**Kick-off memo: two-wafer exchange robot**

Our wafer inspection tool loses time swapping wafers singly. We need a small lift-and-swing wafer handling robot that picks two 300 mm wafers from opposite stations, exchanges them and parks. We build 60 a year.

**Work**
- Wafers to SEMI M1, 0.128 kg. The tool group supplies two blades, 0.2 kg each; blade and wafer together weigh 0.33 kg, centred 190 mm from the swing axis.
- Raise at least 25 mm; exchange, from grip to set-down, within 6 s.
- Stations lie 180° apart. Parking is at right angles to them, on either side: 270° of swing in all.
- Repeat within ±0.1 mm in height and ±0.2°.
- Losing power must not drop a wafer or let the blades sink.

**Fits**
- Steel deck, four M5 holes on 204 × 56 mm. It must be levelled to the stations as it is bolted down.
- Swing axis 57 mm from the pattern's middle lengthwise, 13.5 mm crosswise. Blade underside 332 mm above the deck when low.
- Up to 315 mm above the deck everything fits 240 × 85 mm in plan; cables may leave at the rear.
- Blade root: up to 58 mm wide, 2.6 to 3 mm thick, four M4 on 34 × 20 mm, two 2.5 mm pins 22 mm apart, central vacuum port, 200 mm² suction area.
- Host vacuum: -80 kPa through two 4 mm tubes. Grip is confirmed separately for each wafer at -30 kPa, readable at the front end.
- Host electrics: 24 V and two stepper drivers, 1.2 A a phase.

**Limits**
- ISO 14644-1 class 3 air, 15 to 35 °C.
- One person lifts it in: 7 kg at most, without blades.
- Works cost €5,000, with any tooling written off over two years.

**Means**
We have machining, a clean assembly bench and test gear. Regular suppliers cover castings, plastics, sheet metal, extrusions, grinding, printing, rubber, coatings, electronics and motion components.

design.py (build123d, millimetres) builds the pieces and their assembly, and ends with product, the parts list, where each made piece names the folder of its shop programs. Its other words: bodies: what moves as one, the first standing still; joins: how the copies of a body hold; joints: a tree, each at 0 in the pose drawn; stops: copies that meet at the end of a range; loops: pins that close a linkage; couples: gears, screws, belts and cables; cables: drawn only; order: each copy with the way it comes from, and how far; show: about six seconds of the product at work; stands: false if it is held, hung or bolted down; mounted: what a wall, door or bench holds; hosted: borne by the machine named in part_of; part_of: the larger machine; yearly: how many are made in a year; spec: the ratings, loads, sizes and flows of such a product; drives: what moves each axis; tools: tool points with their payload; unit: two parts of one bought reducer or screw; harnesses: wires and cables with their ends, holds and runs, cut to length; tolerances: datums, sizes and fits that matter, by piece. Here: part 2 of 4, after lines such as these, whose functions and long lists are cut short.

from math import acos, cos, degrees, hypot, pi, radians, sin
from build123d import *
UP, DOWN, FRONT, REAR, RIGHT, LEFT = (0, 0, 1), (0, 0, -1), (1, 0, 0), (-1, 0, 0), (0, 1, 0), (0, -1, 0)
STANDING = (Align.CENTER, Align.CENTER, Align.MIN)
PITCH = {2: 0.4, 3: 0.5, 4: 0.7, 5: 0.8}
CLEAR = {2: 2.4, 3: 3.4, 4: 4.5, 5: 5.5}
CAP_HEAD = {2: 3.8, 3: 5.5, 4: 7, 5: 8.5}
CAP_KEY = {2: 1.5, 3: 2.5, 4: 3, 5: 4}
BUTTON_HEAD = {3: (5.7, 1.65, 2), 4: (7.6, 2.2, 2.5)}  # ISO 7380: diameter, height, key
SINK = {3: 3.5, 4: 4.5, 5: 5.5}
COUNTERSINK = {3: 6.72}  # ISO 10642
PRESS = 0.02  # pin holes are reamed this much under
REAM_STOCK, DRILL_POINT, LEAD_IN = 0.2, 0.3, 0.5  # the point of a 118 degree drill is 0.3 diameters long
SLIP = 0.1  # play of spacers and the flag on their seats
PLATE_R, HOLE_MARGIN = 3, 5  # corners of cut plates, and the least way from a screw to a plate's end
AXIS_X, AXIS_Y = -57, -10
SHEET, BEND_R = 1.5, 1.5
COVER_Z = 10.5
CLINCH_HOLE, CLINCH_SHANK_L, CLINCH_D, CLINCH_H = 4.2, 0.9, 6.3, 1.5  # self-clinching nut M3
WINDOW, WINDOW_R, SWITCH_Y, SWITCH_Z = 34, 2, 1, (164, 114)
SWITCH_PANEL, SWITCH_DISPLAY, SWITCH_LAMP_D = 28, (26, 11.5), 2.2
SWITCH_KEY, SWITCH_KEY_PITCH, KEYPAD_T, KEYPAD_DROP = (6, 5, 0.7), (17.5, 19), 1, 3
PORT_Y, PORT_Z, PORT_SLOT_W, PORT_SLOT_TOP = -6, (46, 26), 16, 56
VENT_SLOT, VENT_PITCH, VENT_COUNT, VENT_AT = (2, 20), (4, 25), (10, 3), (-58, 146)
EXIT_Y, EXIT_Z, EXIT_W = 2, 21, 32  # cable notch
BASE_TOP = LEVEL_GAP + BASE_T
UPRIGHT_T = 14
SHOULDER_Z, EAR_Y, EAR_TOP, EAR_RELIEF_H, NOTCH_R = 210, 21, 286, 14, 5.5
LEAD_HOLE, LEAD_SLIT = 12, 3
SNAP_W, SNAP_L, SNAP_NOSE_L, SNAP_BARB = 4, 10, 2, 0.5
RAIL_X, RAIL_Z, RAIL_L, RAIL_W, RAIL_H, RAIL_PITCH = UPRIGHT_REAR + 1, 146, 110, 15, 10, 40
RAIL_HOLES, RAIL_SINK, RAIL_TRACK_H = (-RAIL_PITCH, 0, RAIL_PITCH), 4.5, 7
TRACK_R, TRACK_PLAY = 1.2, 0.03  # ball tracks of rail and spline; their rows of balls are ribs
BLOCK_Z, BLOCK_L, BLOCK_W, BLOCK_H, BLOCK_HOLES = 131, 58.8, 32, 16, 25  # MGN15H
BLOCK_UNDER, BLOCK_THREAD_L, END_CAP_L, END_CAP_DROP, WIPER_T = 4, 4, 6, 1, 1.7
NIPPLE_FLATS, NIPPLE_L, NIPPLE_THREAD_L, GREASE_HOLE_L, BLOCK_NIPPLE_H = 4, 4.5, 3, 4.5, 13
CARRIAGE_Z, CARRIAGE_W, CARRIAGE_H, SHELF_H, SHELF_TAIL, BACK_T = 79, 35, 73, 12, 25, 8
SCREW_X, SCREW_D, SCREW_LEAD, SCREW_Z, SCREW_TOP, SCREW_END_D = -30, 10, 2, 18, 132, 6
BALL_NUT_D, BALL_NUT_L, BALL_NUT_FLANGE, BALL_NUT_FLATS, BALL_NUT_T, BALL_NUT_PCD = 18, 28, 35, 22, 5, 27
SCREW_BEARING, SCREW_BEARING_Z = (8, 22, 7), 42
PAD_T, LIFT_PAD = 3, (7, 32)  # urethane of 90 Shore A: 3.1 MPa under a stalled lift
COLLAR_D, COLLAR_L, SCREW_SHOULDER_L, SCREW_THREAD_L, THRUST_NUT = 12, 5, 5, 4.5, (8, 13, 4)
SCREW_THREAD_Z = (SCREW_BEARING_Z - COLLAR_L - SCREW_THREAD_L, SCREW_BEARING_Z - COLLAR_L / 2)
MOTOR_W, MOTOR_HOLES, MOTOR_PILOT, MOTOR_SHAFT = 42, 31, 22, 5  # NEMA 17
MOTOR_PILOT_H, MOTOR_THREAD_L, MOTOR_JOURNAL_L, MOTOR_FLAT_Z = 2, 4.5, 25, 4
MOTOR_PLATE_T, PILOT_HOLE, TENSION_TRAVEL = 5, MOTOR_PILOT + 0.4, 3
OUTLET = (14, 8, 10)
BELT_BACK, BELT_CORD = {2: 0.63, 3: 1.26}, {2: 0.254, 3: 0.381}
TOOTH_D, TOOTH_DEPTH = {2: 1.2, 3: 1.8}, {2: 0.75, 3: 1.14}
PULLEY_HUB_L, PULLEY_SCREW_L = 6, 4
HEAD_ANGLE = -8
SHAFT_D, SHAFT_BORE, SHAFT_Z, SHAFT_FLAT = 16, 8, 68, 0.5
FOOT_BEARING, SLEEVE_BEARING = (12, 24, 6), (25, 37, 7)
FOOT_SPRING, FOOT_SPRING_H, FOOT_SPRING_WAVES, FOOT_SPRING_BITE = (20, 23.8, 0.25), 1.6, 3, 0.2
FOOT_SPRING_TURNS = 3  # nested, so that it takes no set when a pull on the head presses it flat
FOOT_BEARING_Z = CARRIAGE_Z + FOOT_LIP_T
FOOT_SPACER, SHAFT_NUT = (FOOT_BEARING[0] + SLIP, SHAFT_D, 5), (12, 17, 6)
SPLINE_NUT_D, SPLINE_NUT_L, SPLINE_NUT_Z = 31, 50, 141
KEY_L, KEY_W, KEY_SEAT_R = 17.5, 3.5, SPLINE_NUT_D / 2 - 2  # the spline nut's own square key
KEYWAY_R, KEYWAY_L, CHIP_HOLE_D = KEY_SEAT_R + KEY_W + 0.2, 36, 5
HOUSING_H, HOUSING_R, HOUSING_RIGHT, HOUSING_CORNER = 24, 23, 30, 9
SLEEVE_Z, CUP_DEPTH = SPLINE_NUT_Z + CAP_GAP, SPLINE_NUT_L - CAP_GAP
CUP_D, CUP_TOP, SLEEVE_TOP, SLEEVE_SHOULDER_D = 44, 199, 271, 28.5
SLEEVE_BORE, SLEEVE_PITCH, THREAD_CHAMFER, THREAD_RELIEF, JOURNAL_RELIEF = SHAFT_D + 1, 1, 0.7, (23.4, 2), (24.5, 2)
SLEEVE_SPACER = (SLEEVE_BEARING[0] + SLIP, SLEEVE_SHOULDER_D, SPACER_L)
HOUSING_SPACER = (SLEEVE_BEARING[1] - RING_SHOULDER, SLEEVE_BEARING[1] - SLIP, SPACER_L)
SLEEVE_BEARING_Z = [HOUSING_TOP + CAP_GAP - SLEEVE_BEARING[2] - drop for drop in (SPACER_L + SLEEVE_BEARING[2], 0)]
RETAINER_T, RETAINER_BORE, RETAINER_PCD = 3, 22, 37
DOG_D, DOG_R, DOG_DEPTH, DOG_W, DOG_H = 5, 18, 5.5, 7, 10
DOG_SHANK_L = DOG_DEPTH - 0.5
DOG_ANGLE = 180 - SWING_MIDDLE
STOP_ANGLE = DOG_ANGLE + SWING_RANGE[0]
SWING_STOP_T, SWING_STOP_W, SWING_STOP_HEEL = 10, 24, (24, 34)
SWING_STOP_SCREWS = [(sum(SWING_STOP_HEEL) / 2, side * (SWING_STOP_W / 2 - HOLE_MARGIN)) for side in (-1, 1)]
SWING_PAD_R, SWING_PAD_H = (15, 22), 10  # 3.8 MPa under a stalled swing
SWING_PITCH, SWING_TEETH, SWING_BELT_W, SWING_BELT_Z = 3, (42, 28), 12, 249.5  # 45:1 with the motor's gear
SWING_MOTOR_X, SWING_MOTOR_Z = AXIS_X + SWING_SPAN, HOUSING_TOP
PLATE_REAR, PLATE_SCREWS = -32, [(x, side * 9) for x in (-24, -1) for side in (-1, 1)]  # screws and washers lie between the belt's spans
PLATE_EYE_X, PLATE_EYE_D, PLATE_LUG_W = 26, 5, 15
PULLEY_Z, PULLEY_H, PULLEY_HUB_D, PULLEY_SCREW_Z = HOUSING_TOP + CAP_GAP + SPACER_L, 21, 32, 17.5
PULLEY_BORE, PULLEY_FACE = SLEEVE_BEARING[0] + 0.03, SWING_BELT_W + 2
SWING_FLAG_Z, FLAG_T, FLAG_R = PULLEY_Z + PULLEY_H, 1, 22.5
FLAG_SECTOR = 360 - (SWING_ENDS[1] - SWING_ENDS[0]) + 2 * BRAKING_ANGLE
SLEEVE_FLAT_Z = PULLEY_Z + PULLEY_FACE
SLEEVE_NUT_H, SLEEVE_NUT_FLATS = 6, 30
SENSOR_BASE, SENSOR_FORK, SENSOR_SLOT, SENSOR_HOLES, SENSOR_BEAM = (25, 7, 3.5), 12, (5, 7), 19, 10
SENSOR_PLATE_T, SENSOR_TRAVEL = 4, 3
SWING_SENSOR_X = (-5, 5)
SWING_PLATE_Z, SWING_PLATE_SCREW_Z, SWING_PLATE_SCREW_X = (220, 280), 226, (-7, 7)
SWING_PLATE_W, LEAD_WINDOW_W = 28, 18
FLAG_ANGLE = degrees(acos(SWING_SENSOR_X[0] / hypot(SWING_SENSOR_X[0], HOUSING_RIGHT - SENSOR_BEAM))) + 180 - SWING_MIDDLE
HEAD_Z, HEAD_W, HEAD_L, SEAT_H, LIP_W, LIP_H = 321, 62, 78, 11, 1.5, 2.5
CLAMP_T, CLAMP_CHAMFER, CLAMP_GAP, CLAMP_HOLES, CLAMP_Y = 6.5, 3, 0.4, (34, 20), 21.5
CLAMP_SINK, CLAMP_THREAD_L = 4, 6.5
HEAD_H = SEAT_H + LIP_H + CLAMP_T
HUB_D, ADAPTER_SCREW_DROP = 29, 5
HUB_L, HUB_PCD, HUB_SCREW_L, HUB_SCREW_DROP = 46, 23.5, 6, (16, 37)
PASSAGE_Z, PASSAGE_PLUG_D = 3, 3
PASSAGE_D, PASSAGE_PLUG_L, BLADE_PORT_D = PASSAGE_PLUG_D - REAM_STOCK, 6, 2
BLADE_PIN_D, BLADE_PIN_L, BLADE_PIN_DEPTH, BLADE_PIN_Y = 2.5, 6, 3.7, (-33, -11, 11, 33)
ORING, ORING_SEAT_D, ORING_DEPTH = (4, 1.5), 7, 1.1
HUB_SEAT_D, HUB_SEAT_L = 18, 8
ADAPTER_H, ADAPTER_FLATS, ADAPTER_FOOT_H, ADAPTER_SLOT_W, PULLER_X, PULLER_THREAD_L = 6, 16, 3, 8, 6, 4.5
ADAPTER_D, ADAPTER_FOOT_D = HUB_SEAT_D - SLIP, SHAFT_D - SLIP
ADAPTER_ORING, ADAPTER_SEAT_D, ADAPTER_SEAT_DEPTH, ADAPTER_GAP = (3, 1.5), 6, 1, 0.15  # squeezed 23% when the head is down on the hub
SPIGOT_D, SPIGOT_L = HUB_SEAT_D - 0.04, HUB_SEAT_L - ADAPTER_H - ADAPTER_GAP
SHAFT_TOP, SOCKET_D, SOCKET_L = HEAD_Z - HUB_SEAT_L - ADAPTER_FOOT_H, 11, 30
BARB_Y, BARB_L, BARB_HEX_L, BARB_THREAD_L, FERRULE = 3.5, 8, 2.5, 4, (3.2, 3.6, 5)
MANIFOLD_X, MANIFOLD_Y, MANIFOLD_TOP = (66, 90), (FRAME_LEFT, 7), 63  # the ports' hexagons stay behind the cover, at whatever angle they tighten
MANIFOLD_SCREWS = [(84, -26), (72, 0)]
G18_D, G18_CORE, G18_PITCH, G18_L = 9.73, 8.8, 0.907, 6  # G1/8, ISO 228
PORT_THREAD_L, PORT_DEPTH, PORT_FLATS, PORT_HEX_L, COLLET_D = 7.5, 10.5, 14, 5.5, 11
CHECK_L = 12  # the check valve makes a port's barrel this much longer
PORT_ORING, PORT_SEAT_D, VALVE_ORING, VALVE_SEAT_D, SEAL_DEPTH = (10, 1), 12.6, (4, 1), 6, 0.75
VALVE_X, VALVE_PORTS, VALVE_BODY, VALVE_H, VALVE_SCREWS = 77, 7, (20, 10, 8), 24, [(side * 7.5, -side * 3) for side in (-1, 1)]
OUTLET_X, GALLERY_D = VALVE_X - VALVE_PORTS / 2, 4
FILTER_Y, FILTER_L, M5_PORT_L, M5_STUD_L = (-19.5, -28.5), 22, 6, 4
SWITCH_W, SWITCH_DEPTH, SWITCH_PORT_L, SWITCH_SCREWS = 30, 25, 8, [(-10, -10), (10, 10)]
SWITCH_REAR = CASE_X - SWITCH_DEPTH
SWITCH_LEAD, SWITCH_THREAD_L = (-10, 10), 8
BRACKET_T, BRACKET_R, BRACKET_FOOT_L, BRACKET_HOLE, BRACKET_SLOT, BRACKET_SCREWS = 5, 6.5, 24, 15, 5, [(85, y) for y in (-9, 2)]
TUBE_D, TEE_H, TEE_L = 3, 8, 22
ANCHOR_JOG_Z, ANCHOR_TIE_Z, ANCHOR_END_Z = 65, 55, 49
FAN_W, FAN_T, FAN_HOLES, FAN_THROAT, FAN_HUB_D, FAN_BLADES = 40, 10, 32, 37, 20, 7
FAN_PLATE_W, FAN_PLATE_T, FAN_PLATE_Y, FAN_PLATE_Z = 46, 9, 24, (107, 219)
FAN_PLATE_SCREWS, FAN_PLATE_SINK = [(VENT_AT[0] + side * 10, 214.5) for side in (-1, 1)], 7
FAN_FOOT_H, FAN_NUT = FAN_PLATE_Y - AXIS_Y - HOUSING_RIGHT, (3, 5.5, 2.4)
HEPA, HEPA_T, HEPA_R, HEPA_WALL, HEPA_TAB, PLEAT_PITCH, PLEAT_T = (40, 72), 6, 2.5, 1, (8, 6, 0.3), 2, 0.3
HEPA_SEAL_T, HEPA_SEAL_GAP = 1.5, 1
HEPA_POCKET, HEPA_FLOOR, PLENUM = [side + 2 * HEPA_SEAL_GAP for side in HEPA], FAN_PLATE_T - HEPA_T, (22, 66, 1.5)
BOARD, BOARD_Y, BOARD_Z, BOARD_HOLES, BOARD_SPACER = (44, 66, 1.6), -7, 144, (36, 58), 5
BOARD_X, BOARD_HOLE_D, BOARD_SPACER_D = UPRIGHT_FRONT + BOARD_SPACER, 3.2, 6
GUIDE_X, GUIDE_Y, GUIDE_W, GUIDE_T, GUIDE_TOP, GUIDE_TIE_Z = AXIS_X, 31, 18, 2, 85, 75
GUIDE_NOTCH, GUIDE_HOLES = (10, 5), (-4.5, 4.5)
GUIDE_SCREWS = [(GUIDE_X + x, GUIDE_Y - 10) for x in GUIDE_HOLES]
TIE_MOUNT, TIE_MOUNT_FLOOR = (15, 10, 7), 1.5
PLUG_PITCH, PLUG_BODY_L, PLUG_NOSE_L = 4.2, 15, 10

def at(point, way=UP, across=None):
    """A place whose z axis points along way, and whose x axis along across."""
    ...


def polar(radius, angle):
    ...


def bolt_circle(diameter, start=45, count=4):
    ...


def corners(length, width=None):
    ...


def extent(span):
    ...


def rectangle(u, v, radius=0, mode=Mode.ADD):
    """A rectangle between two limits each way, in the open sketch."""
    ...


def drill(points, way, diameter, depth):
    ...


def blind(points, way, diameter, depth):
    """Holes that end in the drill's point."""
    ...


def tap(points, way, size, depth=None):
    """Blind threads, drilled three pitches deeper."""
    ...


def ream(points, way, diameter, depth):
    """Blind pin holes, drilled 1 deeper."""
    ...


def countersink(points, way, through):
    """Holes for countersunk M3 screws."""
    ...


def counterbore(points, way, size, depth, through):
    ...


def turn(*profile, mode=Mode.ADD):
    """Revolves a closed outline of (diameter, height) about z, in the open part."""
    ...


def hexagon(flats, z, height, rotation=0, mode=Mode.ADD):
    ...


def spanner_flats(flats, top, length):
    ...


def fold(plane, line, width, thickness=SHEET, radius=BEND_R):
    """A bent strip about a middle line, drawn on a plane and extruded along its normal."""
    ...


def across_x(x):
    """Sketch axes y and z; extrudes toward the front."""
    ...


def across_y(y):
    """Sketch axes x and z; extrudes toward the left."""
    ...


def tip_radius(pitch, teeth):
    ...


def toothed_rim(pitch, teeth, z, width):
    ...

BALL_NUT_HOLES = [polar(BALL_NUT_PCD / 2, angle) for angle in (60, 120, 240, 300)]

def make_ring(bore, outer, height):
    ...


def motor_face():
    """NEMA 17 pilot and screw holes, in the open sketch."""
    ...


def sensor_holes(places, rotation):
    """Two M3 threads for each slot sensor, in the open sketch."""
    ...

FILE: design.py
def make_rotary_sleeve():
    """A keyed cup for the spline nut under a ground journal for bearings and pulley, which ends in M25 x 1."""
    journal = SLEEVE_BEARING[0]
    cup, shoulder, threaded, top = (z - SLEEVE_Z for z in (CUP_TOP, SLEEVE_BEARING_Z[0], SWING_FLAG_Z, SLEEVE_TOP))
    with BuildPart() as sleeve:
        turn((SPLINE_NUT_D + 2 * LEAD_IN, 0), (CUP_D, 0), (CUP_D, cup), (SLEEVE_SHOULDER_D, cup), (SLEEVE_SHOULDER_D, shoulder), (journal, shoulder),
             (journal, top - THREAD_CHAMFER), (journal - 2 * THREAD_CHAMFER, top), (SLEEVE_BORE, top), (SLEEVE_BORE, CUP_DEPTH),
             (SPLINE_NUT_D, CUP_DEPTH), (SPLINE_NUT_D, LEAD_IN))
        # Run-outs for the grinding wheel and the threading tool
        for (root, width), z in ((JOURNAL_RELIEF, shoulder), (THREAD_RELIEF, threaded - THREAD_RELIEF[1])):
            turn((root, z), (journal, z), (journal, z + width), (root, z + width), mode=Mode.SUBTRACT)
        # Flat for the pulley's set screw and the flag
        with BuildSketch(Plane.XY.offset(SLEEVE_FLAT_Z - SLEEVE_Z)):
            rectangle((journal / 2 - SHAFT_FLAT, journal), (-journal, journal))
        extrude(amount=top, mode=Mode.SUBTRACT)
        tap([(x, y, 0) for x, y in bolt_circle(RETAINER_PCD)], UP, 3)
        # The keyway runs out into a cross hole
        with BuildSketch():
            rectangle((0, KEYWAY_R), (-KEY_W / 2, KEY_W / 2))
        extrude(amount=KEYWAY_L, mode=Mode.SUBTRACT)
        drill([(0, 0, KEYWAY_L)], FRONT, CHIP_HOLE_D, CUP_D)
        ream([(*polar(DOG_R, DOG_ANGLE), cup)], DOWN, DOG_D - PRESS, DOG_DEPTH)
    return sleeve.part


def make_dog_pin():
    """Its square head meets the pads with a whole face; the sleeve's shoulder keeps it from turning."""
    with BuildPart() as dog:
        Box(DOG_W, DOG_W, DOG_H, align=STANDING)
        turn((0, -DOG_SHANK_L), (DOG_D - 2 * LEAD_IN, -DOG_SHANK_L), (DOG_D, LEAD_IN - DOG_SHANK_L), (DOG_D, 0), (0, 0))
    return dog.part


def make_nut_retainer():
    """Clamps the spline nut endwise in the cup."""
    with BuildPart() as retainer:
        turn((RETAINER_BORE, 0), (CUP_D, 0), (CUP_D, RETAINER_T), (RETAINER_BORE, RETAINER_T))
        drill([(x, y, 0) for x, y in bolt_circle(RETAINER_PCD)], UP, CLEAR[3], RETAINER_T)
    return retainer.part


def make_sleeve_spacer():
    return make_ring(*SLEEVE_SPACER)


def make_housing_spacer():
    return make_ring(*HOUSING_SPACER)


def make_foot_spacer():
    return make_ring(*FOOT_SPACER)


def make_swing_pulley():
    """Without flanges: the motor's pulley guides the belt."""
    with BuildPart() as pulley:
        toothed_rim(SWING_PITCH, SWING_TEETH[0], 0, PULLEY_FACE)
        Cylinder(PULLEY_HUB_D / 2, PULLEY_H, align=STANDING)
        turn((0, 0), (PULLEY_BORE + 2 * LEAD_IN, 0), (PULLEY_BORE, LEAD_IN), (PULLEY_BORE, PULLEY_H), (0, PULLEY_H), mode=Mode.SUBTRACT)
        drill([(0, 0, PULLEY_SCREW_Z)], FRONT, 3, PULLEY_HUB_D)
    return pulley.part


def make_swing_flag():
    """The vane darkens the limit sensor early enough to brake from full speed before either stop."""
    journal = SLEEVE_BEARING[0] / 2 + SLIP
    with BuildPart() as flag:
        with BuildSketch():
            Polygon((0, 0), polar(2 * FLAG_R, FLAG_ANGLE - FLAG_SECTOR / 2), polar(2 * FLAG_R, FLAG_ANGLE + FLAG_SECTOR / 2), align=None)
            Circle(FLAG_R, mode=Mode.INTERSECT)
            Circle(PULLEY_HUB_D / 2)
            Circle(journal, mode=Mode.SUBTRACT)
            rectangle((journal - SHAFT_FLAT, journal + 1), (-5, 5))
        extrude(amount=FLAG_T)
    return flag.part


def make_sleeve_nut():
    """M25 x 1, with two flats for a spanner."""
    bore = SLEEVE_BEARING[0]
    with BuildPart() as nut:
        turn((bore, 0), (PULLEY_HUB_D, 0), (PULLEY_HUB_D, SLEEVE_NUT_H - LEAD_IN), (PULLEY_HUB_D - 2 * LEAD_IN, SLEEVE_NUT_H), (bore, SLEEVE_NUT_H))
        spanner_flats(SLEEVE_NUT_FLATS, SLEEVE_NUT_H, SLEEVE_NUT_H / 2)
    return nut.part


def flank(radius, offset, side):
    """A point beside the line on which the dog pin ends its swing."""
    point = Vector(radius, -offset).rotate(Axis.Z, STOP_ANGLE)
    return point.X, side * point.Y


def make_swing_stop():
    inner, outer = (flank(radius, DOG_W / 2 + PAD_T, 1) for radius in SWING_PAD_R)
    with BuildPart() as stop:
        with BuildSketch():
            half = [*[(x, SWING_STOP_W / 2) for x in reversed(SWING_STOP_HEEL)], outer, inner]
            Polygon(*half, *[(x, -y) for x, y in reversed(half)], align=None)
            with Locations(*SWING_STOP_SCREWS):
                Circle(CLEAR[4] / 2, mode=Mode.SUBTRACT)
        extrude(amount=SWING_STOP_T)
    return stop.part


def make_swing_stop_pad():
    with BuildPart() as pad:
        Box(extent(SWING_PAD_R), SWING_PAD_H, PAD_T, align=STANDING)
    return pad.part


def make_swing_motor_plate():
    """It slides on the spindle housing; a spring balance in its eye pulls the belt taut with 120 N while the screws are tightened."""
    with BuildPart() as plate:
        with BuildSketch():
            rectangle((PLATE_REAR - SWING_MOTOR_X, MOTOR_W / 2), (-HOUSING_R, HOUSING_R), PLATE_R)
            SlotCenterToCenter(2 * PLATE_EYE_X, PLATE_LUG_W)
            with Locations((PLATE_EYE_X, 0)):
                Circle(PLATE_EYE_D / 2, mode=Mode.SUBTRACT)
            motor_face()
            with Locations(*[(x - SWING_MOTOR_X, y) for x, y in PLATE_SCREWS]):
                SlotCenterToCenter(TENSION_TRAVEL, CLEAR[4], mode=Mode.SUBTRACT)
        extrude(amount=MOTOR_PLATE_T)
    return plate.part


def make_swing_sensor_plate():
    """The sensors' leads slip into its window through a slit from the top."""
    foot = SWING_PLATE_Z[0]
    level = SWING_FLAG_Z + FLAG_T / 2 - foot
    with BuildPart() as plate:
        with BuildSketch():
            rectangle((-SWING_PLATE_W / 2, SWING_PLATE_W / 2), (0, extent(SWING_PLATE_Z)), PLATE_R)
            sensor_holes([(x, level) for x in SWING_SENSOR_X], 90)
            with Locations((0, level)):
                RectangleRounded(LEAD_WINDOW_W, LEAD_HOLE, PLATE_R, mode=Mode.SUBTRACT)
            rectangle((-LEAD_SLIT / 2, LEAD_SLIT / 2), (level, extent(SWING_PLATE_Z)), mode=Mode.SUBTRACT)
            with Locations(*[(x, SWING_PLATE_SCREW_Z - foot) for x in SWING_PLATE_SCREW_X]):
                SlotCenterToCenter(SENSOR_TRAVEL, CLEAR[3], mode=Mode.SUBTRACT)
        extrude(amount=SENSOR_PLATE_T)
    return plate.part


# Head

def make_hub():
    with BuildPart() as hub:
        turn((SHAFT_D, -HUB_L), (HUB_D, -HUB_L), (HUB_D, 0), (HUB_SEAT_D, 0), (HUB_SEAT_D, -HUB_SEAT_L), (SHAFT_D, -HUB_SEAT_L))
        chamfer(hub.edges().group_by(Axis.Z)[0], LEAD_IN)
        drill([(0, HUB_D / 2, -drop) for drop in (ADAPTER_SCREW_DROP, *HUB_SCREW_DROP)], LEFT, 4, HUB_D)
        tap([(x, y, 0) for x, y in bolt_circle(HUB_PCD)], DOWN, 3)
    return hub.part


def make_tube_adapter():
    """It sits on the hub's shoulder, keyed by two set screws; the barbs hang between its feet, which stop on the shaft's end."""
    ports = [(0, side * BARB_Y) for side in (-1, 1)]
    with BuildPart() as adapter:
        turn((0, -ADAPTER_FOOT_H), (ADAPTER_FOOT_D - 2 * LEAD_IN, -ADAPTER_FOOT_H), (ADAPTER_FOOT_D, LEAD_IN - ADAPTER_FOOT_H), (ADAPTER_FOOT_D, 0),
             (ADAPTER_D, 0), (ADAPTER_D, ADAPTER_H), (0, ADAPTER_H))
        with BuildSketch():
            Rectangle(ADAPTER_SLOT_W, ADAPTER_D)
        extrude(amount=-ADAPTER_FOOT_H, mode=Mode.SUBTRACT)
        with Locations(*[(0, side * ADAPTER_FLATS) for side in (-1, 1)]):
            Box(ADAPTER_D, ADAPTER_FLATS, ADAPTER_H, align=STANDING, mode=Mode.SUBTRACT)
        drill([(x, y, 0) for x, y in ports], UP, 3 - PITCH[3], ADAPTER_H)
        drill([(x, y, 0) for x, y in ports], UP, 3, BARB_THREAD_L)
        drill([(x, y, ADAPTER_H) for x, y in ports], DOWN, ADAPTER_SEAT_D, ADAPTER_SEAT_DEPTH)
        # A screw in this thread draws it out of the hub
        tap([(PULLER_X, 0, ADAPTER_H)], DOWN, 3, PULLER_THREAD_L)
    return adapter.part


def make_head_block():
    """Two blade seats between lips, each with a drilled vacuum passage from the spigot."""
    with BuildPart() as head:
        with BuildSketch(across_y(HEAD_L / 2)):
            rectangle((-HEAD_W / 2, HEAD_W / 2), (0, SEAT_H + LIP_H))
            rectangle((LIP_W - HEAD_W / 2, HEAD_W / 2 - LIP_W), (SEAT_H, HEAD_H), mode=Mode.SUBTRACT)
        extrude(amount=HEAD_L)
        turn((0, -SPIGOT_L), (SPIGOT_D - 2 * LEAD_IN, -SPIGOT_L), (SPIGOT_D, LEAD_IN - SPIGOT_L), (SPIGOT_D, 0), (0, 0))
        counterbore([(x, y, SEAT_H) for x, y in bolt_circle(HUB_PCD)], DOWN, 3, SINK[3], SEAT_H)
        ream([(0, y, SEAT_H) for y in BLADE_PIN_Y], DOWN, BLADE_PIN_D - PRESS, BLADE_PIN_DEPTH)
        for side in (-1, 1):
            tap([(x, side * CLAMP_Y + y, SEAT_H) for x, y in corners(*CLAMP_HOLES)], DOWN, 4, CLAMP_THREAD_L)
            mouth, inward = [(0, side * HEAD_L / 2, PASSAGE_Z)], (0, -side, 0)
            drill(mouth, inward, PASSAGE_D, HEAD_L / 2 - BARB_Y)
            drill(mouth, inward, PASSAGE_PLUG_D - PRESS, PASSAGE_PLUG_L)
            blind([(0, side * BARB_Y, -SPIGOT_L)], UP, BLADE_PORT_D, SPIGOT_L + PASSAGE_Z + 1.5)
            drill([(0, side * CLAMP_Y, SEAT_H)], DOWN, BLADE_PORT_D, SEAT_H - PASSAGE_Z)
            drill([(0, side * CLAMP_Y, SEAT_H)], DOWN, ORING_SEAT_D, ORING_DEPTH)
    return head.part


def make_clamp_plate():
    """It rests on the lips while the seat is empty; a blade 2.6 to 3 thick lifts it off them and is clamped."""
    with BuildPart() as plate:
        with BuildSketch():
            rectangle((-HEAD_W / 2, HEAD_W / 2), (CLAMP_GAP / 2 - CLAMP_Y, HEAD_L / 2 - CLAMP_Y))
        extrude(amount=CLAMP_T)
        chamfer(plate.edges().group_by(Axis.Z)[-1].sort_by(Axis.Y)[-1], CLAMP_CHAMFER)
        counterbore([(x, y, CLAMP_T) for x, y in corners(*CLAMP_HOLES)], DOWN, 4, CLAMP_SINK, CLAMP_T)
    return plate.part


# Vacuum circuit, exhaust and wiring

def make_manifold():
    """Each of its two channels leads from a G1/8 port to a valve seat, and from there up to a filter."""
    front, right, top = MANIFOLD_X[1] - VALVE_X, MANIFOLD_Y[1], MANIFOLD_TOP - BASE_TOP
    with BuildPart() as manifold:
        with BuildSketch():
            rectangle([x - VALVE_X for x in MANIFOLD_X], MANIFOLD_Y)
        extrude(amount=top)
        for level, riser in zip(PORT_Z, FILTER_Y):
            z = level - BASE_TOP
            drill([(front, PORT_Y, z)], REAR, G18_D, PORT_THREAD_L)
            blind([(front, PORT_Y, z)], REAR, G18_CORE, PORT_DEPTH)
            drill([(VALVE_PORTS / 2, right, z)], LEFT, GALLERY_D, right - PORT_Y)
            drill([(-VALVE_PORTS / 2, right, z)], LEFT, GALLERY_D, right - riser)
            blind([(-VALVE_PORTS / 2, riser, top)], DOWN, 5 - PITCH[5], top - z + 2.5)
            drill([(-VALVE_PORTS / 2, riser, top)], DOWN, 5, M5_PORT_L)
            drill([(side * VALVE_PORTS / 2, right, z) for side in (-1, 1)], LEFT, VALVE_SEAT_D, SEAL_DEPTH)
            tap([(x, right, z - y) for x, y in VALVE_SCREWS], LEFT, 2)
        tap([(x - VALVE_X, y, 0) for x, y in MANIFOLD_SCREWS], UP, 4)
        tap([(x - VALVE_X, y, top) for x, y in BRACKET_SCREWS], DOWN, 3)
    return manifold.part


def make_switch_bracket():
    """Thick enough for a thumb on the keys; the switches' screws are sunk to clear the lift motor."""
    web, top = -BRACKET_T / 2, SWITCH_Z[0] + WINDOW / 2 - MANIFOLD_TOP
    with BuildPart() as bracket:
        fold(across_y(SWITCH_W / 2), [(BRACKET_FOOT_L - BRACKET_T, BRACKET_T / 2), (web, BRACKET_T / 2), (web, top)], SWITCH_W, BRACKET_T, BRACKET_R)
        with BuildSketch(across_x(-BRACKET_T)):
            with Locations(*[(0, z - MANIFOLD_TOP) for z in SWITCH_Z]):
                Circle(BRACKET_HOLE / 2)
                with Locations((-SWITCH_W / 2, SWITCH_LEAD[1])):
                    SlotCenterToCenter(SWITCH_W + 2 * SWITCH_LEAD[0], BRACKET_SLOT)
        extrude(amount=BRACKET_T, mode=Mode.SUBTRACT)
        countersink([(-BRACKET_T, y, level - MANIFOLD_TOP + z) for level in SWITCH_Z for y, z in SWITCH_SCREWS], FRONT, BRACKET_T)
        drill([(x - SWITCH_REAR, y - SWITCH_Y, 0) for x, y in BRACKET_SCREWS], UP, CLEAR[3], BRACKET_T)
    return bracket.part


def make_tube_guide():
    """A post with a waist, to which the fixed end of the tube loop is tied."""
    with BuildPart() as guide:
        fold(across_x(-GUIDE_W / 2), [(GUIDE_SCREWS[0][1] - GUIDE_Y - HOLE_MARGIN, GUIDE_T / 2), (0, GUIDE_T / 2), (0, GUIDE_TOP - BASE_TOP)],
             GUIDE_W, GUIDE_T, GUIDE_T)
        with BuildSketch(across_y(GUIDE_T / 2)):
            with Locations(*[(side * GUIDE_W / 2, GUIDE_TIE_Z - BASE_TOP) for side in (-1, 1)]):
                SlotOverall(*GUIDE_NOTCH)
        extrude(amount=GUIDE_T, mode=Mode.SUBTRACT)
        drill([(x - GUIDE_X, y - GUIDE_Y, 0) for x, y in GUIDE_SCREWS], UP, CLEAR[3], GUIDE_T)
    return guide.part


def make_tube_anchor():
    """Holds the tubes on the axis under the shaft: they twist in its bore clear of the rim, and bend only in the loop below."""
    outer, inner = -SHELF_TAIL - GUIDE_T / 2, -TUBE_D - GUIDE_T / 2
    jog, waist, tip = (z - CARRIAGE_Z for z in (ANCHOR_JOG_Z, ANCHOR_TIE_Z, ANCHOR_END_Z))
    with BuildPart() as anchor:
        fold(across_y(GUIDE_W / 2), [(outer, SHELF_H), (outer, jog), (inner, jog), (inner, tip)], GUIDE_W, GUIDE_T, GUIDE_T)
        with BuildSketch(across_x(inner - GUIDE_T / 2)):
            with Locations(*[(side * GUIDE_W / 2, waist) for side in (-1, 1)]):
                SlotOverall(*GUIDE_NOTCH)
        extrude(amount=GUIDE_T, mode=Mode.SUBTRACT)
        drill([(-SHELF_TAIL, y, SHELF_H / 2) for y in GUIDE_HOLES], REAR, CLEAR[3], GUIDE_T)
    return anchor.part


def make_fan_plate():
    """The fan on its back blows into a pocket that holds the filter close behind the vents; a channel spreads the air along the pleats."""
    width, height = (-FAN_PLATE_W / 2, FAN_PLATE_W / 2), [z - VENT_AT[1] for z in FAN_PLATE_Z]
    with BuildPart() as plate:
        with BuildSketch(Plane.XY.offset(-FAN_FOOT_H)):
            rectangle(width, height, PLATE_R)
            Circle(FAN_THROAT / 2, mode=Mode.SUBTRACT)
        extrude(amount=FAN_FOOT_H + FAN_PLATE_T)
        # Only its top end bears on the spindle housing
        with BuildSketch():
            rectangle(width, (height[0], SHOULDER_Z - VENT_AT[1]))
        extrude(amount=-FAN_FOOT_H, mode=Mode.SUBTRACT)
        for size, depth in ((HEPA_POCKET, HEPA_T), (PLENUM[:2], HEPA_T + PLENUM[2])):
            with BuildSketch(Plane.XY.offset(FAN_PLATE_T)):
                RectangleRounded(*size, HEPA_R + HEPA_SEAL_GAP)
            extrude(amount=-depth, mode=Mode.SUBTRACT)
        chamfer(plate.faces().sort_by(Axis.Z)[-1].inner_wires()[0].edges(), LEAD_IN)
        countersink([(x, y, HEPA_FLOOR) for x, y in corners(FAN_HOLES)], DOWN, HEPA_FLOOR)
        counterbore([(VENT_AT[0] - x, z - VENT_AT[1], FAN_PLATE_T) for x, z in FAN_PLATE_SCREWS], DOWN, 3, FAN_PLATE_SINK, FAN_FOOT_H + FAN_PLATE_T)
    return plate.part

def make_junction_board():
    with BuildPart() as board:
        with BuildSketch():
            RectangleRounded(*BOARD[:2], 2)
            with Locations(*corners(*BOARD_HOLES)):
                Circle(BOARD_HOLE_D / 2, mode=Mode.SUBTRACT)
        extrude(amount=BOARD[2])
    return board.part


# Standard parts

def make_cap_screw(size, length):
    head, edge = CAP_HEAD[size], size / 10
    with BuildPart() as screw:
        turn((0, -length), (size - 2 * edge, -length), (size, edge - length), (size, 0), (head, 0), (head, size - edge), (head - 2 * edge, size), (0, size))
        hexagon(CAP_KEY[size], size, -0.55 * size, mode=Mode.SUBTRACT)
    return screw.part


def make_countersunk_screw(size, length):
    head, edge = COUNTERSINK[size], size / 10
    with BuildPart() as screw:
        turn((0, -length), (size - 2 * edge, -length), (size, edge - length), (size, (size - head) / 2), (head, 0), (0, 0))
        hexagon(size - 1, 0, -size / 2, mode=Mode.SUBTRACT)
    return screw.part


def make_set_screw(size, length):
    with BuildPart() as screw:
        turn((0, -length), (size - 0.8, -length), (size, 0.4 - length), (size, 0), (0, 0))
        hexagon(size / 2, 0, -size / 2, mode=Mode.SUBTRACT)
    return screw.part


def make_button_screw(size, length):
    (head, height, key), edge = BUTTON_HEAD[size], size / 10
    with BuildPart() as screw:
        with BuildSketch(Plane.XZ):
            with BuildLine():
                rim, crown = (head / 2, edge), (0.6 * key, height)
                Polyline(crown, (0, height), (0, -length), (size / 2 - edge, -length), (size / 2, edge - length), (size / 2, 0), (head / 2, 0), rim)
                RadiusArc(crown, rim, 0.6 * head)
            make_face()
        revolve(axis=Axis.Z)
        hexagon(key, height, -0.6 * height, mode=Mode.SUBTRACT)
    return screw.part


def make_clinch_nut():
    """Its body bears behind the sheet; the serrations and the undercut into which the sheet flows are left plain"""
    with BuildPart() as nut:
        turn((3, -CLINCH_SHANK_L), (CLINCH_HOLE, -CLINCH_SHANK_L), (CLINCH_HOLE, 0), (CLINCH_D, 0), (CLINCH_D, CLINCH_H), (3, CLINCH_H))
    return nut.part


def make_parallel_key():
    with BuildPart() as key:
        with BuildSketch():
            SlotOverall(KEY_L, KEY_W)
        extrude(amount=KEY_W)
    return key.part


def make_hex_nut(size, flats, height):
    edge = 0.06 * flats
    with BuildPart() as nut:
        hexagon(flats, 0, height)
        turn((size, 0), (flats, 0), (1.2 * flats, edge), (1.2 * flats, height - edge), (flats, height), (size, height), mode=Mode.INTERSECT)
    return nut.part


def make_dowel(diameter, length):
    edge = diameter / 10
    with BuildPart() as dowel:
        Cylinder(diameter / 2, length, align=STANDING)
        chamfer(dowel.edges().filter_by(GeomType.CIRCLE), edge)
    return dowel.part


def make_bearing_rings(bore, outer, width):
    """The inner ring with its raceway, and the outer ring with its shields and row of balls"""
    split, pitch, ball = bore + 0.32 * (outer - bore), (bore + outer) / 2, 0.28 * (outer - bore)
    with BuildPart() as inner_ring:
        turn((bore, 0), (split, 0), (split, width), (bore, width))
        with Locations((0, 0, width / 2)):
            Torus(pitch / 2, ball / 2 + 0.02, mode=Mode.SUBTRACT)
    with BuildPart() as outer_ring:
        turn((split + 0.4, 0), (outer, 0), (outer, width), (split + 0.4, width))
        with Locations((0, 0, width / 2)):
            Torus(pitch / 2, ball / 2)
    return inner_ring.part, outer_ring.part


def make_foot_spring():
    """At its working height, with the crests a little way into the roof that they press on."""
    bore, outer, strip = FOOT_SPRING
    thickness = FOOT_SPRING_TURNS * strip  # the nested turns are one ring
    rise = FOOT_SPRING_H + FOOT_SPRING_BITE - thickness
    with BuildPart() as spring:
        with BuildLine():
            rims = [Spline([(*polar(d / 2, angle), rise * sin(radians(FOOT_SPRING_WAVES * angle / 2)) ** 2) for angle in range(0, 360, 10)], periodic=True)
                    for d in (bore, outer)]
        extrude(Face.make_surface_from_curves(*[rim.edge() for rim in rims]), thickness, dir=UP)
    return spring.part


def make_o_ring(bore, cord):
    """The cord stays round where its seat squeezes it"""
    with BuildPart() as ring:
        Torus((bore + cord) / 2, cord / 2)
    return ring.part


def make_grease_nipple():
    with BuildPart() as nipple:
        turn((0, -NIPPLE_THREAD_L), (3, -NIPPLE_THREAD_L), (3, 1.5), (2.2, 2.2), (3.2, 3), (3.2, 3.6), (2, NIPPLE_L), (0, NIPPLE_L))
        hexagon(NIPPLE_FLATS, 0, 1.5)
        drill([(0, 0, NIPPLE_L)], DOWN, 1, NIPPLE_L + NIPPLE_THREAD_L)
    return nipple.part


# Bought units

def make_rail():
    with BuildPart() as rail:
        with BuildSketch(across_x(-RAIL_L / 2)):
            rectangle((-RAIL_W / 2, RAIL_W / 2), (0, RAIL_H))
            with Locations(*[(side * RAIL_W / 2, RAIL_TRACK_H) for side in (-1, 1)]):
                Circle(TRACK_R, mode=Mode.SUBTRACT)
        extrude(amount=RAIL_L)
        counterbore([(x, 0, RAIL_H) for x in RAIL_HOLES], DOWN, 3, RAIL_SINK, RAIL_H)
    return rail.part


def make_rail_block():
    """A steel body between two ball-return caps with wipers; it is greased from its upper end."""
    with BuildPart() as block:
        for short, inset, drop in ((END_CAP_L + WIPER_T, 0, 0), (WIPER_T, 0.3, END_CAP_DROP), (0, 1, END_CAP_DROP)):
            with BuildSketch(Plane.YZ):
                rectangle((inset - BLOCK_W / 2, BLOCK_W / 2 - inset), (BLOCK_UNDER, BLOCK_H - drop))
                rectangle((-RAIL_W / 2 - TRACK_PLAY, RAIL_W / 2 + TRACK_PLAY), (0, RAIL_H + TRACK_PLAY), mode=Mode.SUBTRACT)
                with Locations(*[(side * RAIL_W / 2, RAIL_TRACK_H) for side in (-1, 1)]):
                    Circle(TRACK_R - TRACK_PLAY)
            extrude(amount=BLOCK_L / 2 - short, both=True)
        drill([(x, y, BLOCK_H) for x, y in corners(BLOCK_HOLES)], DOWN, 3, BLOCK_THREAD_L)
        drill([(BLOCK_L / 2, 0, BLOCK_NIPPLE_H)], REAR, 3, GREASE_HOLE_L)
    return block.part


def make_ball_screw():
    """Right-handed, with M8 x 1 under its journal; the ball groove is left plain"""
    journal = SCREW_BEARING[0]
    step, shoulder, top = (z - SCREW_Z for z in (SCREW_THREAD_Z[0], SCREW_BEARING_Z + 2 * SCREW_BEARING[2], SCREW_TOP))
    with BuildPart() as screw:
        turn((0, 0), (SCREW_END_D, 0), (SCREW_END_D, step), (journal, step), (journal, shoulder), (COLLAR_D, shoulder),
             (COLLAR_D, shoulder + SCREW_SHOULDER_L), (SCREW_D, shoulder + SCREW_SHOULDER_L), (SCREW_D, top - 1), (SCREW_D - 2, top), (0, top))
        with BuildSketch():
            rectangle((SCREW_END_D / 2 - SHAFT_FLAT, SCREW_END_D), (-SCREW_END_D, SCREW_END_D))
        extrude(amount=step - 0.5, mode=Mode.SUBTRACT)
    return screw.part


def make_ball_nut():
    with BuildPart() as nut:
        with BuildSketch():
            Circle(BALL_NUT_FLANGE / 2)
            Rectangle(BALL_NUT_FLATS, BALL_NUT_FLANGE, mode=Mode.INTERSECT)
            with Locations(*BALL_NUT_HOLES):
                Circle(CLEAR[4] / 2, mode=Mode.SUBTRACT)
        extrude(amount=BALL_NUT_T)
        with BuildSketch():
            Circle(BALL_NUT_D / 2)
        extrude(amount=BALL_NUT_T - BALL_NUT_L)
        drill([(0, 0, BALL_NUT_T)], DOWN, SCREW_D + SLIP, BALL_NUT_L)
        # Grease way from the rim of the flange, toward the side cover
        drill([(0, BALL_NUT_FLANGE / 2, BALL_NUT_T / 2)], LEFT, 3, GREASE_HOLE_L)
        drill([(0, 0, BALL_NUT_T / 2)], RIGHT, 1.5, BALL_NUT_FLANGE / 2)
    return nut.part


def make_spline_shaft():
    """Hollow, with a journal and M12 x 1 at the foot, and flats for the hub and room for the barbs at the top; the ball grooves run out at both ends."""
    journal, diameter = FOOT_BEARING[0], SHAFT_D - 0.02
    shoulder, top = FOOT_BEARING_Z + FOOT_BEARING[2] - SHAFT_Z, SHAFT_TOP - SHAFT_Z
    with BuildPart() as shaft:
        turn((SHAFT_BORE + 1.5, 0), (journal - 1, 0), (journal, 0.5), (journal, shoulder), (diameter, shoulder), (diameter, top - 0.5), (diameter - 1, top),
             (SOCKET_D + 2 * LEAD_IN, top), (SOCKET_D, top - LEAD_IN), (SOCKET_D, top - SOCKET_L), (SHAFT_BORE, top - SOCKET_L - 4), (SHAFT_BORE, 2))
        with BuildSketch(Plane.XY.offset(shoulder)):
            with PolarLocations(SHAFT_D / 2, 4, 45):
                Circle(TRACK_R)
        extrude(amount=top - shoulder, mode=Mode.SUBTRACT)
        with Locations(*[(0, side * SHAFT_D / 2, HEAD_Z - drop - SHAFT_Z) for side in (-1, 1) for drop in HUB_SCREW_DROP]):
            Box(SHAFT_D, 2 * SHAFT_FLAT, 6, mode=Mode.SUBTRACT)
    return shaft.part


def make_spline_nut():
    with BuildPart() as nut:
        with BuildSketch():
            Circle(SPLINE_NUT_D / 2 - 0.01)
            Circle(SHAFT_D / 2 + TRACK_PLAY, mode=Mode.SUBTRACT)
            with PolarLocations(SHAFT_D / 2, 4, 45 + HEAD_ANGLE):
                Circle(TRACK_R - TRACK_PLAY)
        extrude(amount=SPLINE_NUT_L)
        with BuildSketch(across_x(KEY_SEAT_R)):
            with Locations((0, SPLINE_NUT_L / 2)):
                SlotOverall(KEY_L, KEY_W, rotation=90)
        extrude(amount=KEY_W, mode=Mode.SUBTRACT)
    return nut.part


def make_motor_case(sections, shaft, outlets):
    """A NEMA 17 unit behind its face at z = 0, with cable outlets on its +y side."""
    start = 0
    with BuildPart() as case:
        for length, corner in sections:
            with BuildSketch(Plane.XY.offset(-start)) as section:
                Rectangle(MOTOR_W, MOTOR_W)
                chamfer(section.vertices(), corner)
            extrude(amount=-length)
            start += length
        Cylinder(MOTOR_PILOT / 2, MOTOR_PILOT_H, align=STANDING)
        with Locations(*[(0, (MOTOR_W + OUTLET[1]) / 2, -z) for z in outlets]):
            Box(*OUTLET)
        drill([(0, 0, MOTOR_PILOT_H)], DOWN, shaft + SLIP, MOTOR_PILOT_H + MOTOR_JOURNAL_L + SLIP)
        drill([(x, y, 0) for x, y in corners(MOTOR_HOLES)], DOWN, 3, MOTOR_THREAD_L)
    return case.part


def make_motor_shaft(diameter, reach, flats=(0,)):
    with BuildPart() as shaft:
        turn((0, -MOTOR_JOURNAL_L), (diameter, -MOTOR_JOURNAL_L), (diameter, reach), (0, reach))
        for angle in flats:
            with BuildSketch(Plane((0, 0, MOTOR_FLAT_Z), x_dir=polar(1, angle))):
                rectangle((diameter / 2 - SHAFT_FLAT, diameter), (-diameter, diameter))
            extrude(amount=reach, mode=Mode.SUBTRACT)
    return shaft.part


def hub_screw_height(belt_width):
    return belt_width / 2 + 1 + PULLEY_HUB_L / 2


def make_pulley(pitch, teeth, bore, belt_width, screw=3, flats=(0,), flanged=True):
    """The belt's middle is at z = 0 and the hub above it, with a set screw for each flat."""
    hub, half = round(2 * tip_radius(pitch, teeth) + 3.5), belt_width / 2 + 0.5
    with BuildPart() as pulley:
        toothed_rim(pitch, teeth, -half, 2 * half)
        if flanged:
            turn((0, -half - 1), (hub, -half - 1), (hub, -half), (0, -half))
        turn((0, half), (hub, half), (hub, half + 1 + PULLEY_HUB_L), (0, half + 1 + PULLEY_HUB_L))
        drill([(0, 0, -half - 1)], UP, bore, 2 * half + 2 + PULLEY_HUB_L)
        for angle in flats:
            drill([(0, 0, hub_screw_height(belt_width))], polar(1, angle), screw, hub)
    return pulley.part


def make_belt(pitch, teeth, span, width):
    """A GT belt round two pulleys; teeth on the free spans only"""
    radii = [tip_radius(pitch, count) for count in teeth]
    wrap = degrees(acos((radii[0] - radii[1]) / span))
    start, end = Vector(polar(radii[0], wrap)), Vector(polar(radii[1], wrap)) + Vector(span, 0)
    free = (end - start).length
    with BuildPart() as belt:
        with BuildSketch():
            for grow, mode in ((BELT_BACK[pitch], Mode.ADD), (0, Mode.SUBTRACT)):
                (ax, ay), (bx, by) = (polar(radius + grow, wrap) for radius in radii)
                with BuildLine():
                    ThreePointArc((ax, ay), (-radii[0] - grow, 0), (ax, -ay))
                    Line((ax, -ay), (span + bx, -by))
                    ThreePointArc((span + bx, -by), (span + radii[1] + grow, 0), (span + bx, by))
                    Line((span + bx, by), (ax, ay))
                make_face(mode=mode)
            places = [start + (end - start) * (run / free) for run in range(8, int(free) - 5, pitch)]
            with Locations(*[(p.X, side * p.Y) for p in places for side in (-1, 1)]):
                Circle(TOOTH_D[pitch] / 2 - 0.05)
        extrude(amount=width / 2, both=True)
    return belt.part


def make_slot_sensor():
    with BuildPart() as sensor:
        Box(*SENSOR_BASE, align=STANDING)
        Box(SENSOR_FORK, SENSOR_BASE[1], SENSOR_FORK, align=STANDING)
        with Locations((0, 0, SENSOR_FORK - SENSOR_SLOT[1])):
            Box(SENSOR_SLOT[0], SENSOR_BASE[1], SENSOR_SLOT[1], align=STANDING, mode=Mode.SUBTRACT)
        drill([(side * SENSOR_HOLES / 2, 0, 0) for side in (-1, 1)], UP, 3.2, SENSOR_BASE[2])
    return sensor.part


def keypad(play, mode):
    """A rubber mat with four keys that stand through the switch's face, in the open part."""
    with BuildSketch(Plane.XY.offset(SWITCH_DEPTH - KEYPAD_DROP)) as mat:
        Rectangle(SWITCH_DISPLAY[0] + play, SWITCH_DISPLAY[0] + play)
    extrude(mat.sketch, KEYPAD_T, mode=mode)
    with BuildSketch(Plane.XY.offset(SWITCH_DEPTH - KEYPAD_DROP)) as keys:
        with Locations(*corners(*SWITCH_KEY_PITCH)):
            RectangleRounded(SWITCH_KEY[0] + play, SWITCH_KEY[1] + play, SWITCH_KEY[2])
    extrude(keys.sketch, KEYPAD_DROP, mode=mode)


def make_switch_keypad():
    with BuildPart() as keys:
        keypad(0, Mode.ADD)
    return keys.part


def make_vacuum_switch():
    """Display, four keys and two lamps on the face; an M5 port and two M3 threads behind."""
    with BuildPart() as switch:
        with BuildSketch():
            RectangleRounded(SWITCH_W, SWITCH_W, 1)
        extrude(amount=SWITCH_DEPTH)
        with BuildSketch(Plane.XY.offset(SWITCH_DEPTH)):
            RectangleRounded(SWITCH_PANEL, SWITCH_PANEL, 0.8)
        extrude(amount=-0.5, mode=Mode.SUBTRACT)
        with BuildSketch(Plane.XY.offset(SWITCH_DEPTH)):
            RectangleRounded(*SWITCH_DISPLAY, 0.5)
            with GridLocations(0, SWITCH_KEY_PITCH[1], 1, 2):
                Circle(SWITCH_LAMP_D / 2)
        extrude(amount=-1, mode=Mode.SUBTRACT)
        keypad(SLIP, Mode.SUBTRACT)
        hexagon(12, 0, -SWITCH_PORT_L)
        drill([(0, 0, -SWITCH_PORT_L)], UP, 5, M5_PORT_L)
        drill([(x, y, 0) for x, y in SWITCH_SCREWS], UP, 3, SWITCH_THREAD_L)
    return switch.part


def make_port_body():
    with BuildPart() as body:
        hexagon(PORT_FLATS, 0, PORT_HEX_L, rotation=30)
        turn((0, 0), (PORT_FLATS + 3, 0), (PORT_FLATS + 3, PORT_HEX_L - 0.9), (PORT_FLATS, PORT_HEX_L), (0, PORT_HEX_L), mode=Mode.INTERSECT)
        drill([(0, 0, 0)], UP, PORT_SEAT_D, SEAL_DEPTH)
        turn((0, -G18_L), (G18_D - 2 * LEAD_IN, -G18_L), (G18_D, LEAD_IN - G18_L), (G18_D, SEAL_DEPTH), (0, SEAL_DEPTH))
        drill([(0, 0, -G18_L)], UP, 3, G18_L + PORT_HEX_L)
        drill([(0, 0, PORT_HEX_L)], DOWN, COLLET_D, 3)
    return body.part


def make_port_collet():
    """Its barrel holds the check valve, whose lips let air pass only toward the host's tube; they are one with it and drawn open."""
    top = 13 + CHECK_L
    with BuildPart() as collet:
        turn((4, 2.5), (COLLET_D, 2.5), (COLLET_D, 9.5), (10, 10.5), (10, top - 2.5), (7, top - 2.5), (7, top - 1.5), (9.5, top - 1.5),
             (9.5, top), (5, top), (4, top - 0.5), (4, 10.5), (2, 10.5), (4, 5))
    return collet.part


def make_valve():
    """Latched to grip: supply and outlet are joined, and the vent in its side is shut."""
    with BuildPart() as valve:
        Box(*VALVE_BODY, align=STANDING)
        Box(VALVE_BODY[1], VALVE_BODY[1], VALVE_H, align=STANDING)
        drill([(x, y, 0) for x, y in VALVE_SCREWS], UP, 2.2, VALVE_BODY[2])
        drill([(side * VALVE_PORTS / 2, 0, 0) for side in (-1, 1)], UP, 2, 5.2)
        drill([(-VALVE_PORTS / 2, 0, 4)], FRONT, 1.8, VALVE_PORTS)
        drill([(0, VALVE_BODY[1] / 2, VALVE_BODY[2])], LEFT, 2, 3)
    return valve.part


def make_filter():
    with BuildPart() as cartridge:
        turn((0, -M5_STUD_L), (5, -M5_STUD_L), (5, 0), (7, 0), (7, 3), (8, 3), (8, FILTER_L - 3), (5, FILTER_L - 3),
             (5, FILTER_L - 1), (7, FILTER_L - 1), (7, FILTER_L), (0, FILTER_L))
        hexagon(7, 0, 3)
        drill([(0, 0, -M5_STUD_L)], UP, 2, FILTER_L + M5_STUD_L)
        drill([(0, 0, FILTER_L)], DOWN, TUBE_D, 8)
    return cartridge.part


def make_tee():
    with BuildPart() as tee:
        turn((0, -M5_STUD_L), (5, -M5_STUD_L), (5, 0), (6, 0), (6, TEE_H), (0, TEE_H))
        hexagon(8, 0, 3)
        with Locations(at((0, 0, TEE_H), FRONT)):
            Cylinder(3.5, TEE_L)
            Cylinder(1.1, TEE_L, mode=Mode.SUBTRACT)
        drill([(0, 0, -M5_STUD_L)], UP, 2, TEE_H + M5_STUD_L)
    return tee.part


def make_barb():
    """The tube is pushed up to its collar; the ferrule is crimped over both, and takes the tube's twist and pull."""
    collar, crest = BARB_HEX_L + 1, BARB_L - 2
    with BuildPart() as barb:
        turn((0, -3), (3, -3), (3, 0), (FERRULE[0], 0), (FERRULE[0], collar), (2, collar), (2, crest), (2.6, crest), (1.8, BARB_L), (0, BARB_L))
        hexagon(4.5, 0, BARB_HEX_L)
        drill([(0, 0, -3)], UP, 1.2, BARB_L + 3)
    return barb.part


def make_fan():
    """It blows toward its face at z = 0; the impeller is one with the frame"""
    with BuildPart() as fan:
        with BuildSketch():
            RectangleRounded(FAN_W, FAN_W, PLATE_R)
            Circle(FAN_THROAT / 2, mode=Mode.SUBTRACT)
            Circle(FAN_HUB_D / 2)
            with Locations(*corners(FAN_HOLES)):
                Circle(CLEAR[3] / 2, mode=Mode.SUBTRACT)
        extrude(amount=-FAN_T)
        with BuildSketch():
            for angle in (0, 90):
                Rectangle(FAN_W, 2, rotation=angle)
        extrude(amount=-1.5)
        with Locations(*[Rot(0, 0, 360 * k / FAN_BLADES) * at((0, 0, -0.6 * FAN_T), FRONT, (0, 2, 1)) for k in range(FAN_BLADES)]):
            Box(FAN_T, 0.8, FAN_THROAT / 2 - 1.2, align=STANDING)
    return fan.part


def make_exhaust_filter():
    """Upright pleats, potted in a frame that has a pull tab."""
    inner, height = [side - 2 * HEPA_WALL for side in HEPA], HEPA_T - 2 * HEPA_TAB[2]
    crease = 2 * PLEAT_T * height / (PLEAT_PITCH + 2 * PLEAT_T)
    folds = [((k * PLEAT_PITCH - inner[0]) / 2, k % 2 * (height - crease)) for k in range(2 * inner[0] // PLEAT_PITCH + 1)]
    with BuildPart() as panel:
        with BuildSketch():
            RectangleRounded(*HEPA, HEPA_R)
            RectangleRounded(*inner, HEPA_R - HEPA_WALL, mode=Mode.SUBTRACT)
        extrude(amount=HEPA_T)
        with BuildSketch(Plane.XZ):
            Polygon(*folds, *[(x, z + crease) for x, z in reversed(folds)], align=None)
        extrude(amount=inner[1] / 2, both=True)
        with Locations((0, HEPA[1] / 2, HEPA_T)):
            Box(*HEPA_TAB, align=(Align.CENTER, Align.MAX, Align.MAX))
    return panel.part


def make_filter_seal():
    """The foam band round the filter's frame; the pocket squeezes it by a third."""
    with BuildPart() as seal:
        with BuildSketch():
            RectangleRounded(*[side + 2 * HEPA_SEAL_T for side in HEPA], HEPA_R + HEPA_SEAL_T)
            RectangleRounded(*HEPA, HEPA_R, mode=Mode.SUBTRACT)
        extrude(amount=HEPA_T - 2 * LEAD_IN)
    return seal.part


def make_tie_mount():
    length, width, height = TIE_MOUNT
    with BuildPart() as mount:
        with BuildSketch():
            RectangleRounded(length, width, 2)
        extrude(amount=height)
        with Locations((0, 0, height - 3.5)):
            Box(5, width, 2, align=STANDING, mode=Mode.SUBTRACT)
        counterbore([(0, 0, height)], DOWN, 3, height - TIE_MOUNT_FLOOR, height)
    return mount.part


def make_lead_bush():
    """Two barbed arms snap behind the upright."""
    bore, grip = LEAD_HOLE - 2, UPRIGHT_T + 2 * SLIP
    body, tip = LEAD_HOLE - SLIP, -grip - SNAP_NOSE_L
    with BuildPart() as bush:
        turn((bore, tip), (LEAD_HOLE - 1, tip), (LEAD_HOLE + 2 * SNAP_BARB, -grip), (body, -grip), (body, 0), (LEAD_HOLE + 2, 0), (LEAD_HOLE + 2, 1),
             (LEAD_HOLE - 1, 1), (bore, 0))
        for width, length in ((LEAD_HOLE, SNAP_NOSE_L), (1, SNAP_L)):
            with Locations(*[(side * (SNAP_W + width) / 2, 0, tip) for side in (-1, 1)]):
                Box(width, 2 * LEAD_HOLE, length, align=STANDING, mode=Mode.SUBTRACT)
    return bush.part


def make_edge_grommet():
    height = EXIT_Z - COVER_Z
    with BuildPart() as grommet:
        for z, thickness, grow, mode in ((-1, SHEET + 2, 3, Mode.ADD), (0, SHEET, 3, Mode.SUBTRACT), (0, SHEET, 0, Mode.ADD), (-1, SHEET + 2, -2, Mode.SUBTRACT)):
            with BuildSketch(Plane.XY.offset(z)):
                SlotCenterToCenter(2 * height, EXIT_W + grow, rotation=90)
                rectangle((-EXIT_W, EXIT_W), (0, 2 * EXIT_W), mode=Mode.INTERSECT)
            extrude(amount=thickness, mode=mode)
    return grommet.part


def make_plug(columns, rows):
    """A crimp housing with a latch; the wires enter at z = 0."""
    width, height = columns * PLUG_PITCH + 1.4, rows * PLUG_PITCH + 1.6
    with BuildPart() as plug:
        Box(width, height, PLUG_BODY_L, align=STANDING)
        with BuildSketch(Plane.XY.offset(PLUG_BODY_L)):
            with GridLocations(PLUG_PITCH, PLUG_PITCH, columns, rows):
                RectangleRounded(3.7, 3.7, 0.6)
                Rectangle(2, 2, mode=Mode.SUBTRACT)
        extrude(amount=PLUG_NOSE_L)
        with BuildSketch(across_x(-2)):
            rectangle((height / 2, height / 2 + 2), (PLUG_BODY_L - 4, PLUG_BODY_L - 1))
            rectangle((height / 2 + 2, height / 2 + 3.2), (4, PLUG_BODY_L + 5))
            rectangle((height / 2 + 1, height / 2 + 2), (PLUG_BODY_L + 3.5, PLUG_BODY_L + 5))
        extrude(amount=4)
    return plug.part


# Places

def on_axis(z, angle=0):
    return Location((AXIS_X, AXIS_Y, z), (0, 0, angle))


def on_screw(z):
    return Location((SCREW_X, AXIS_Y, z))


def upright_on(x, y, z):
    """Facing the front, with its own x to the right."""
    return at((x, y, z), FRONT, RIGHT)


def raised(height):
    return Location((0, 0, height))


HEAD = on_axis(HEAD_Z, HEAD_ANGLE)
SEATS = [HEAD * Rot(0, 0, angle) * Pos(0, CLAMP_Y, SEAT_H) for angle in (0, 180)]
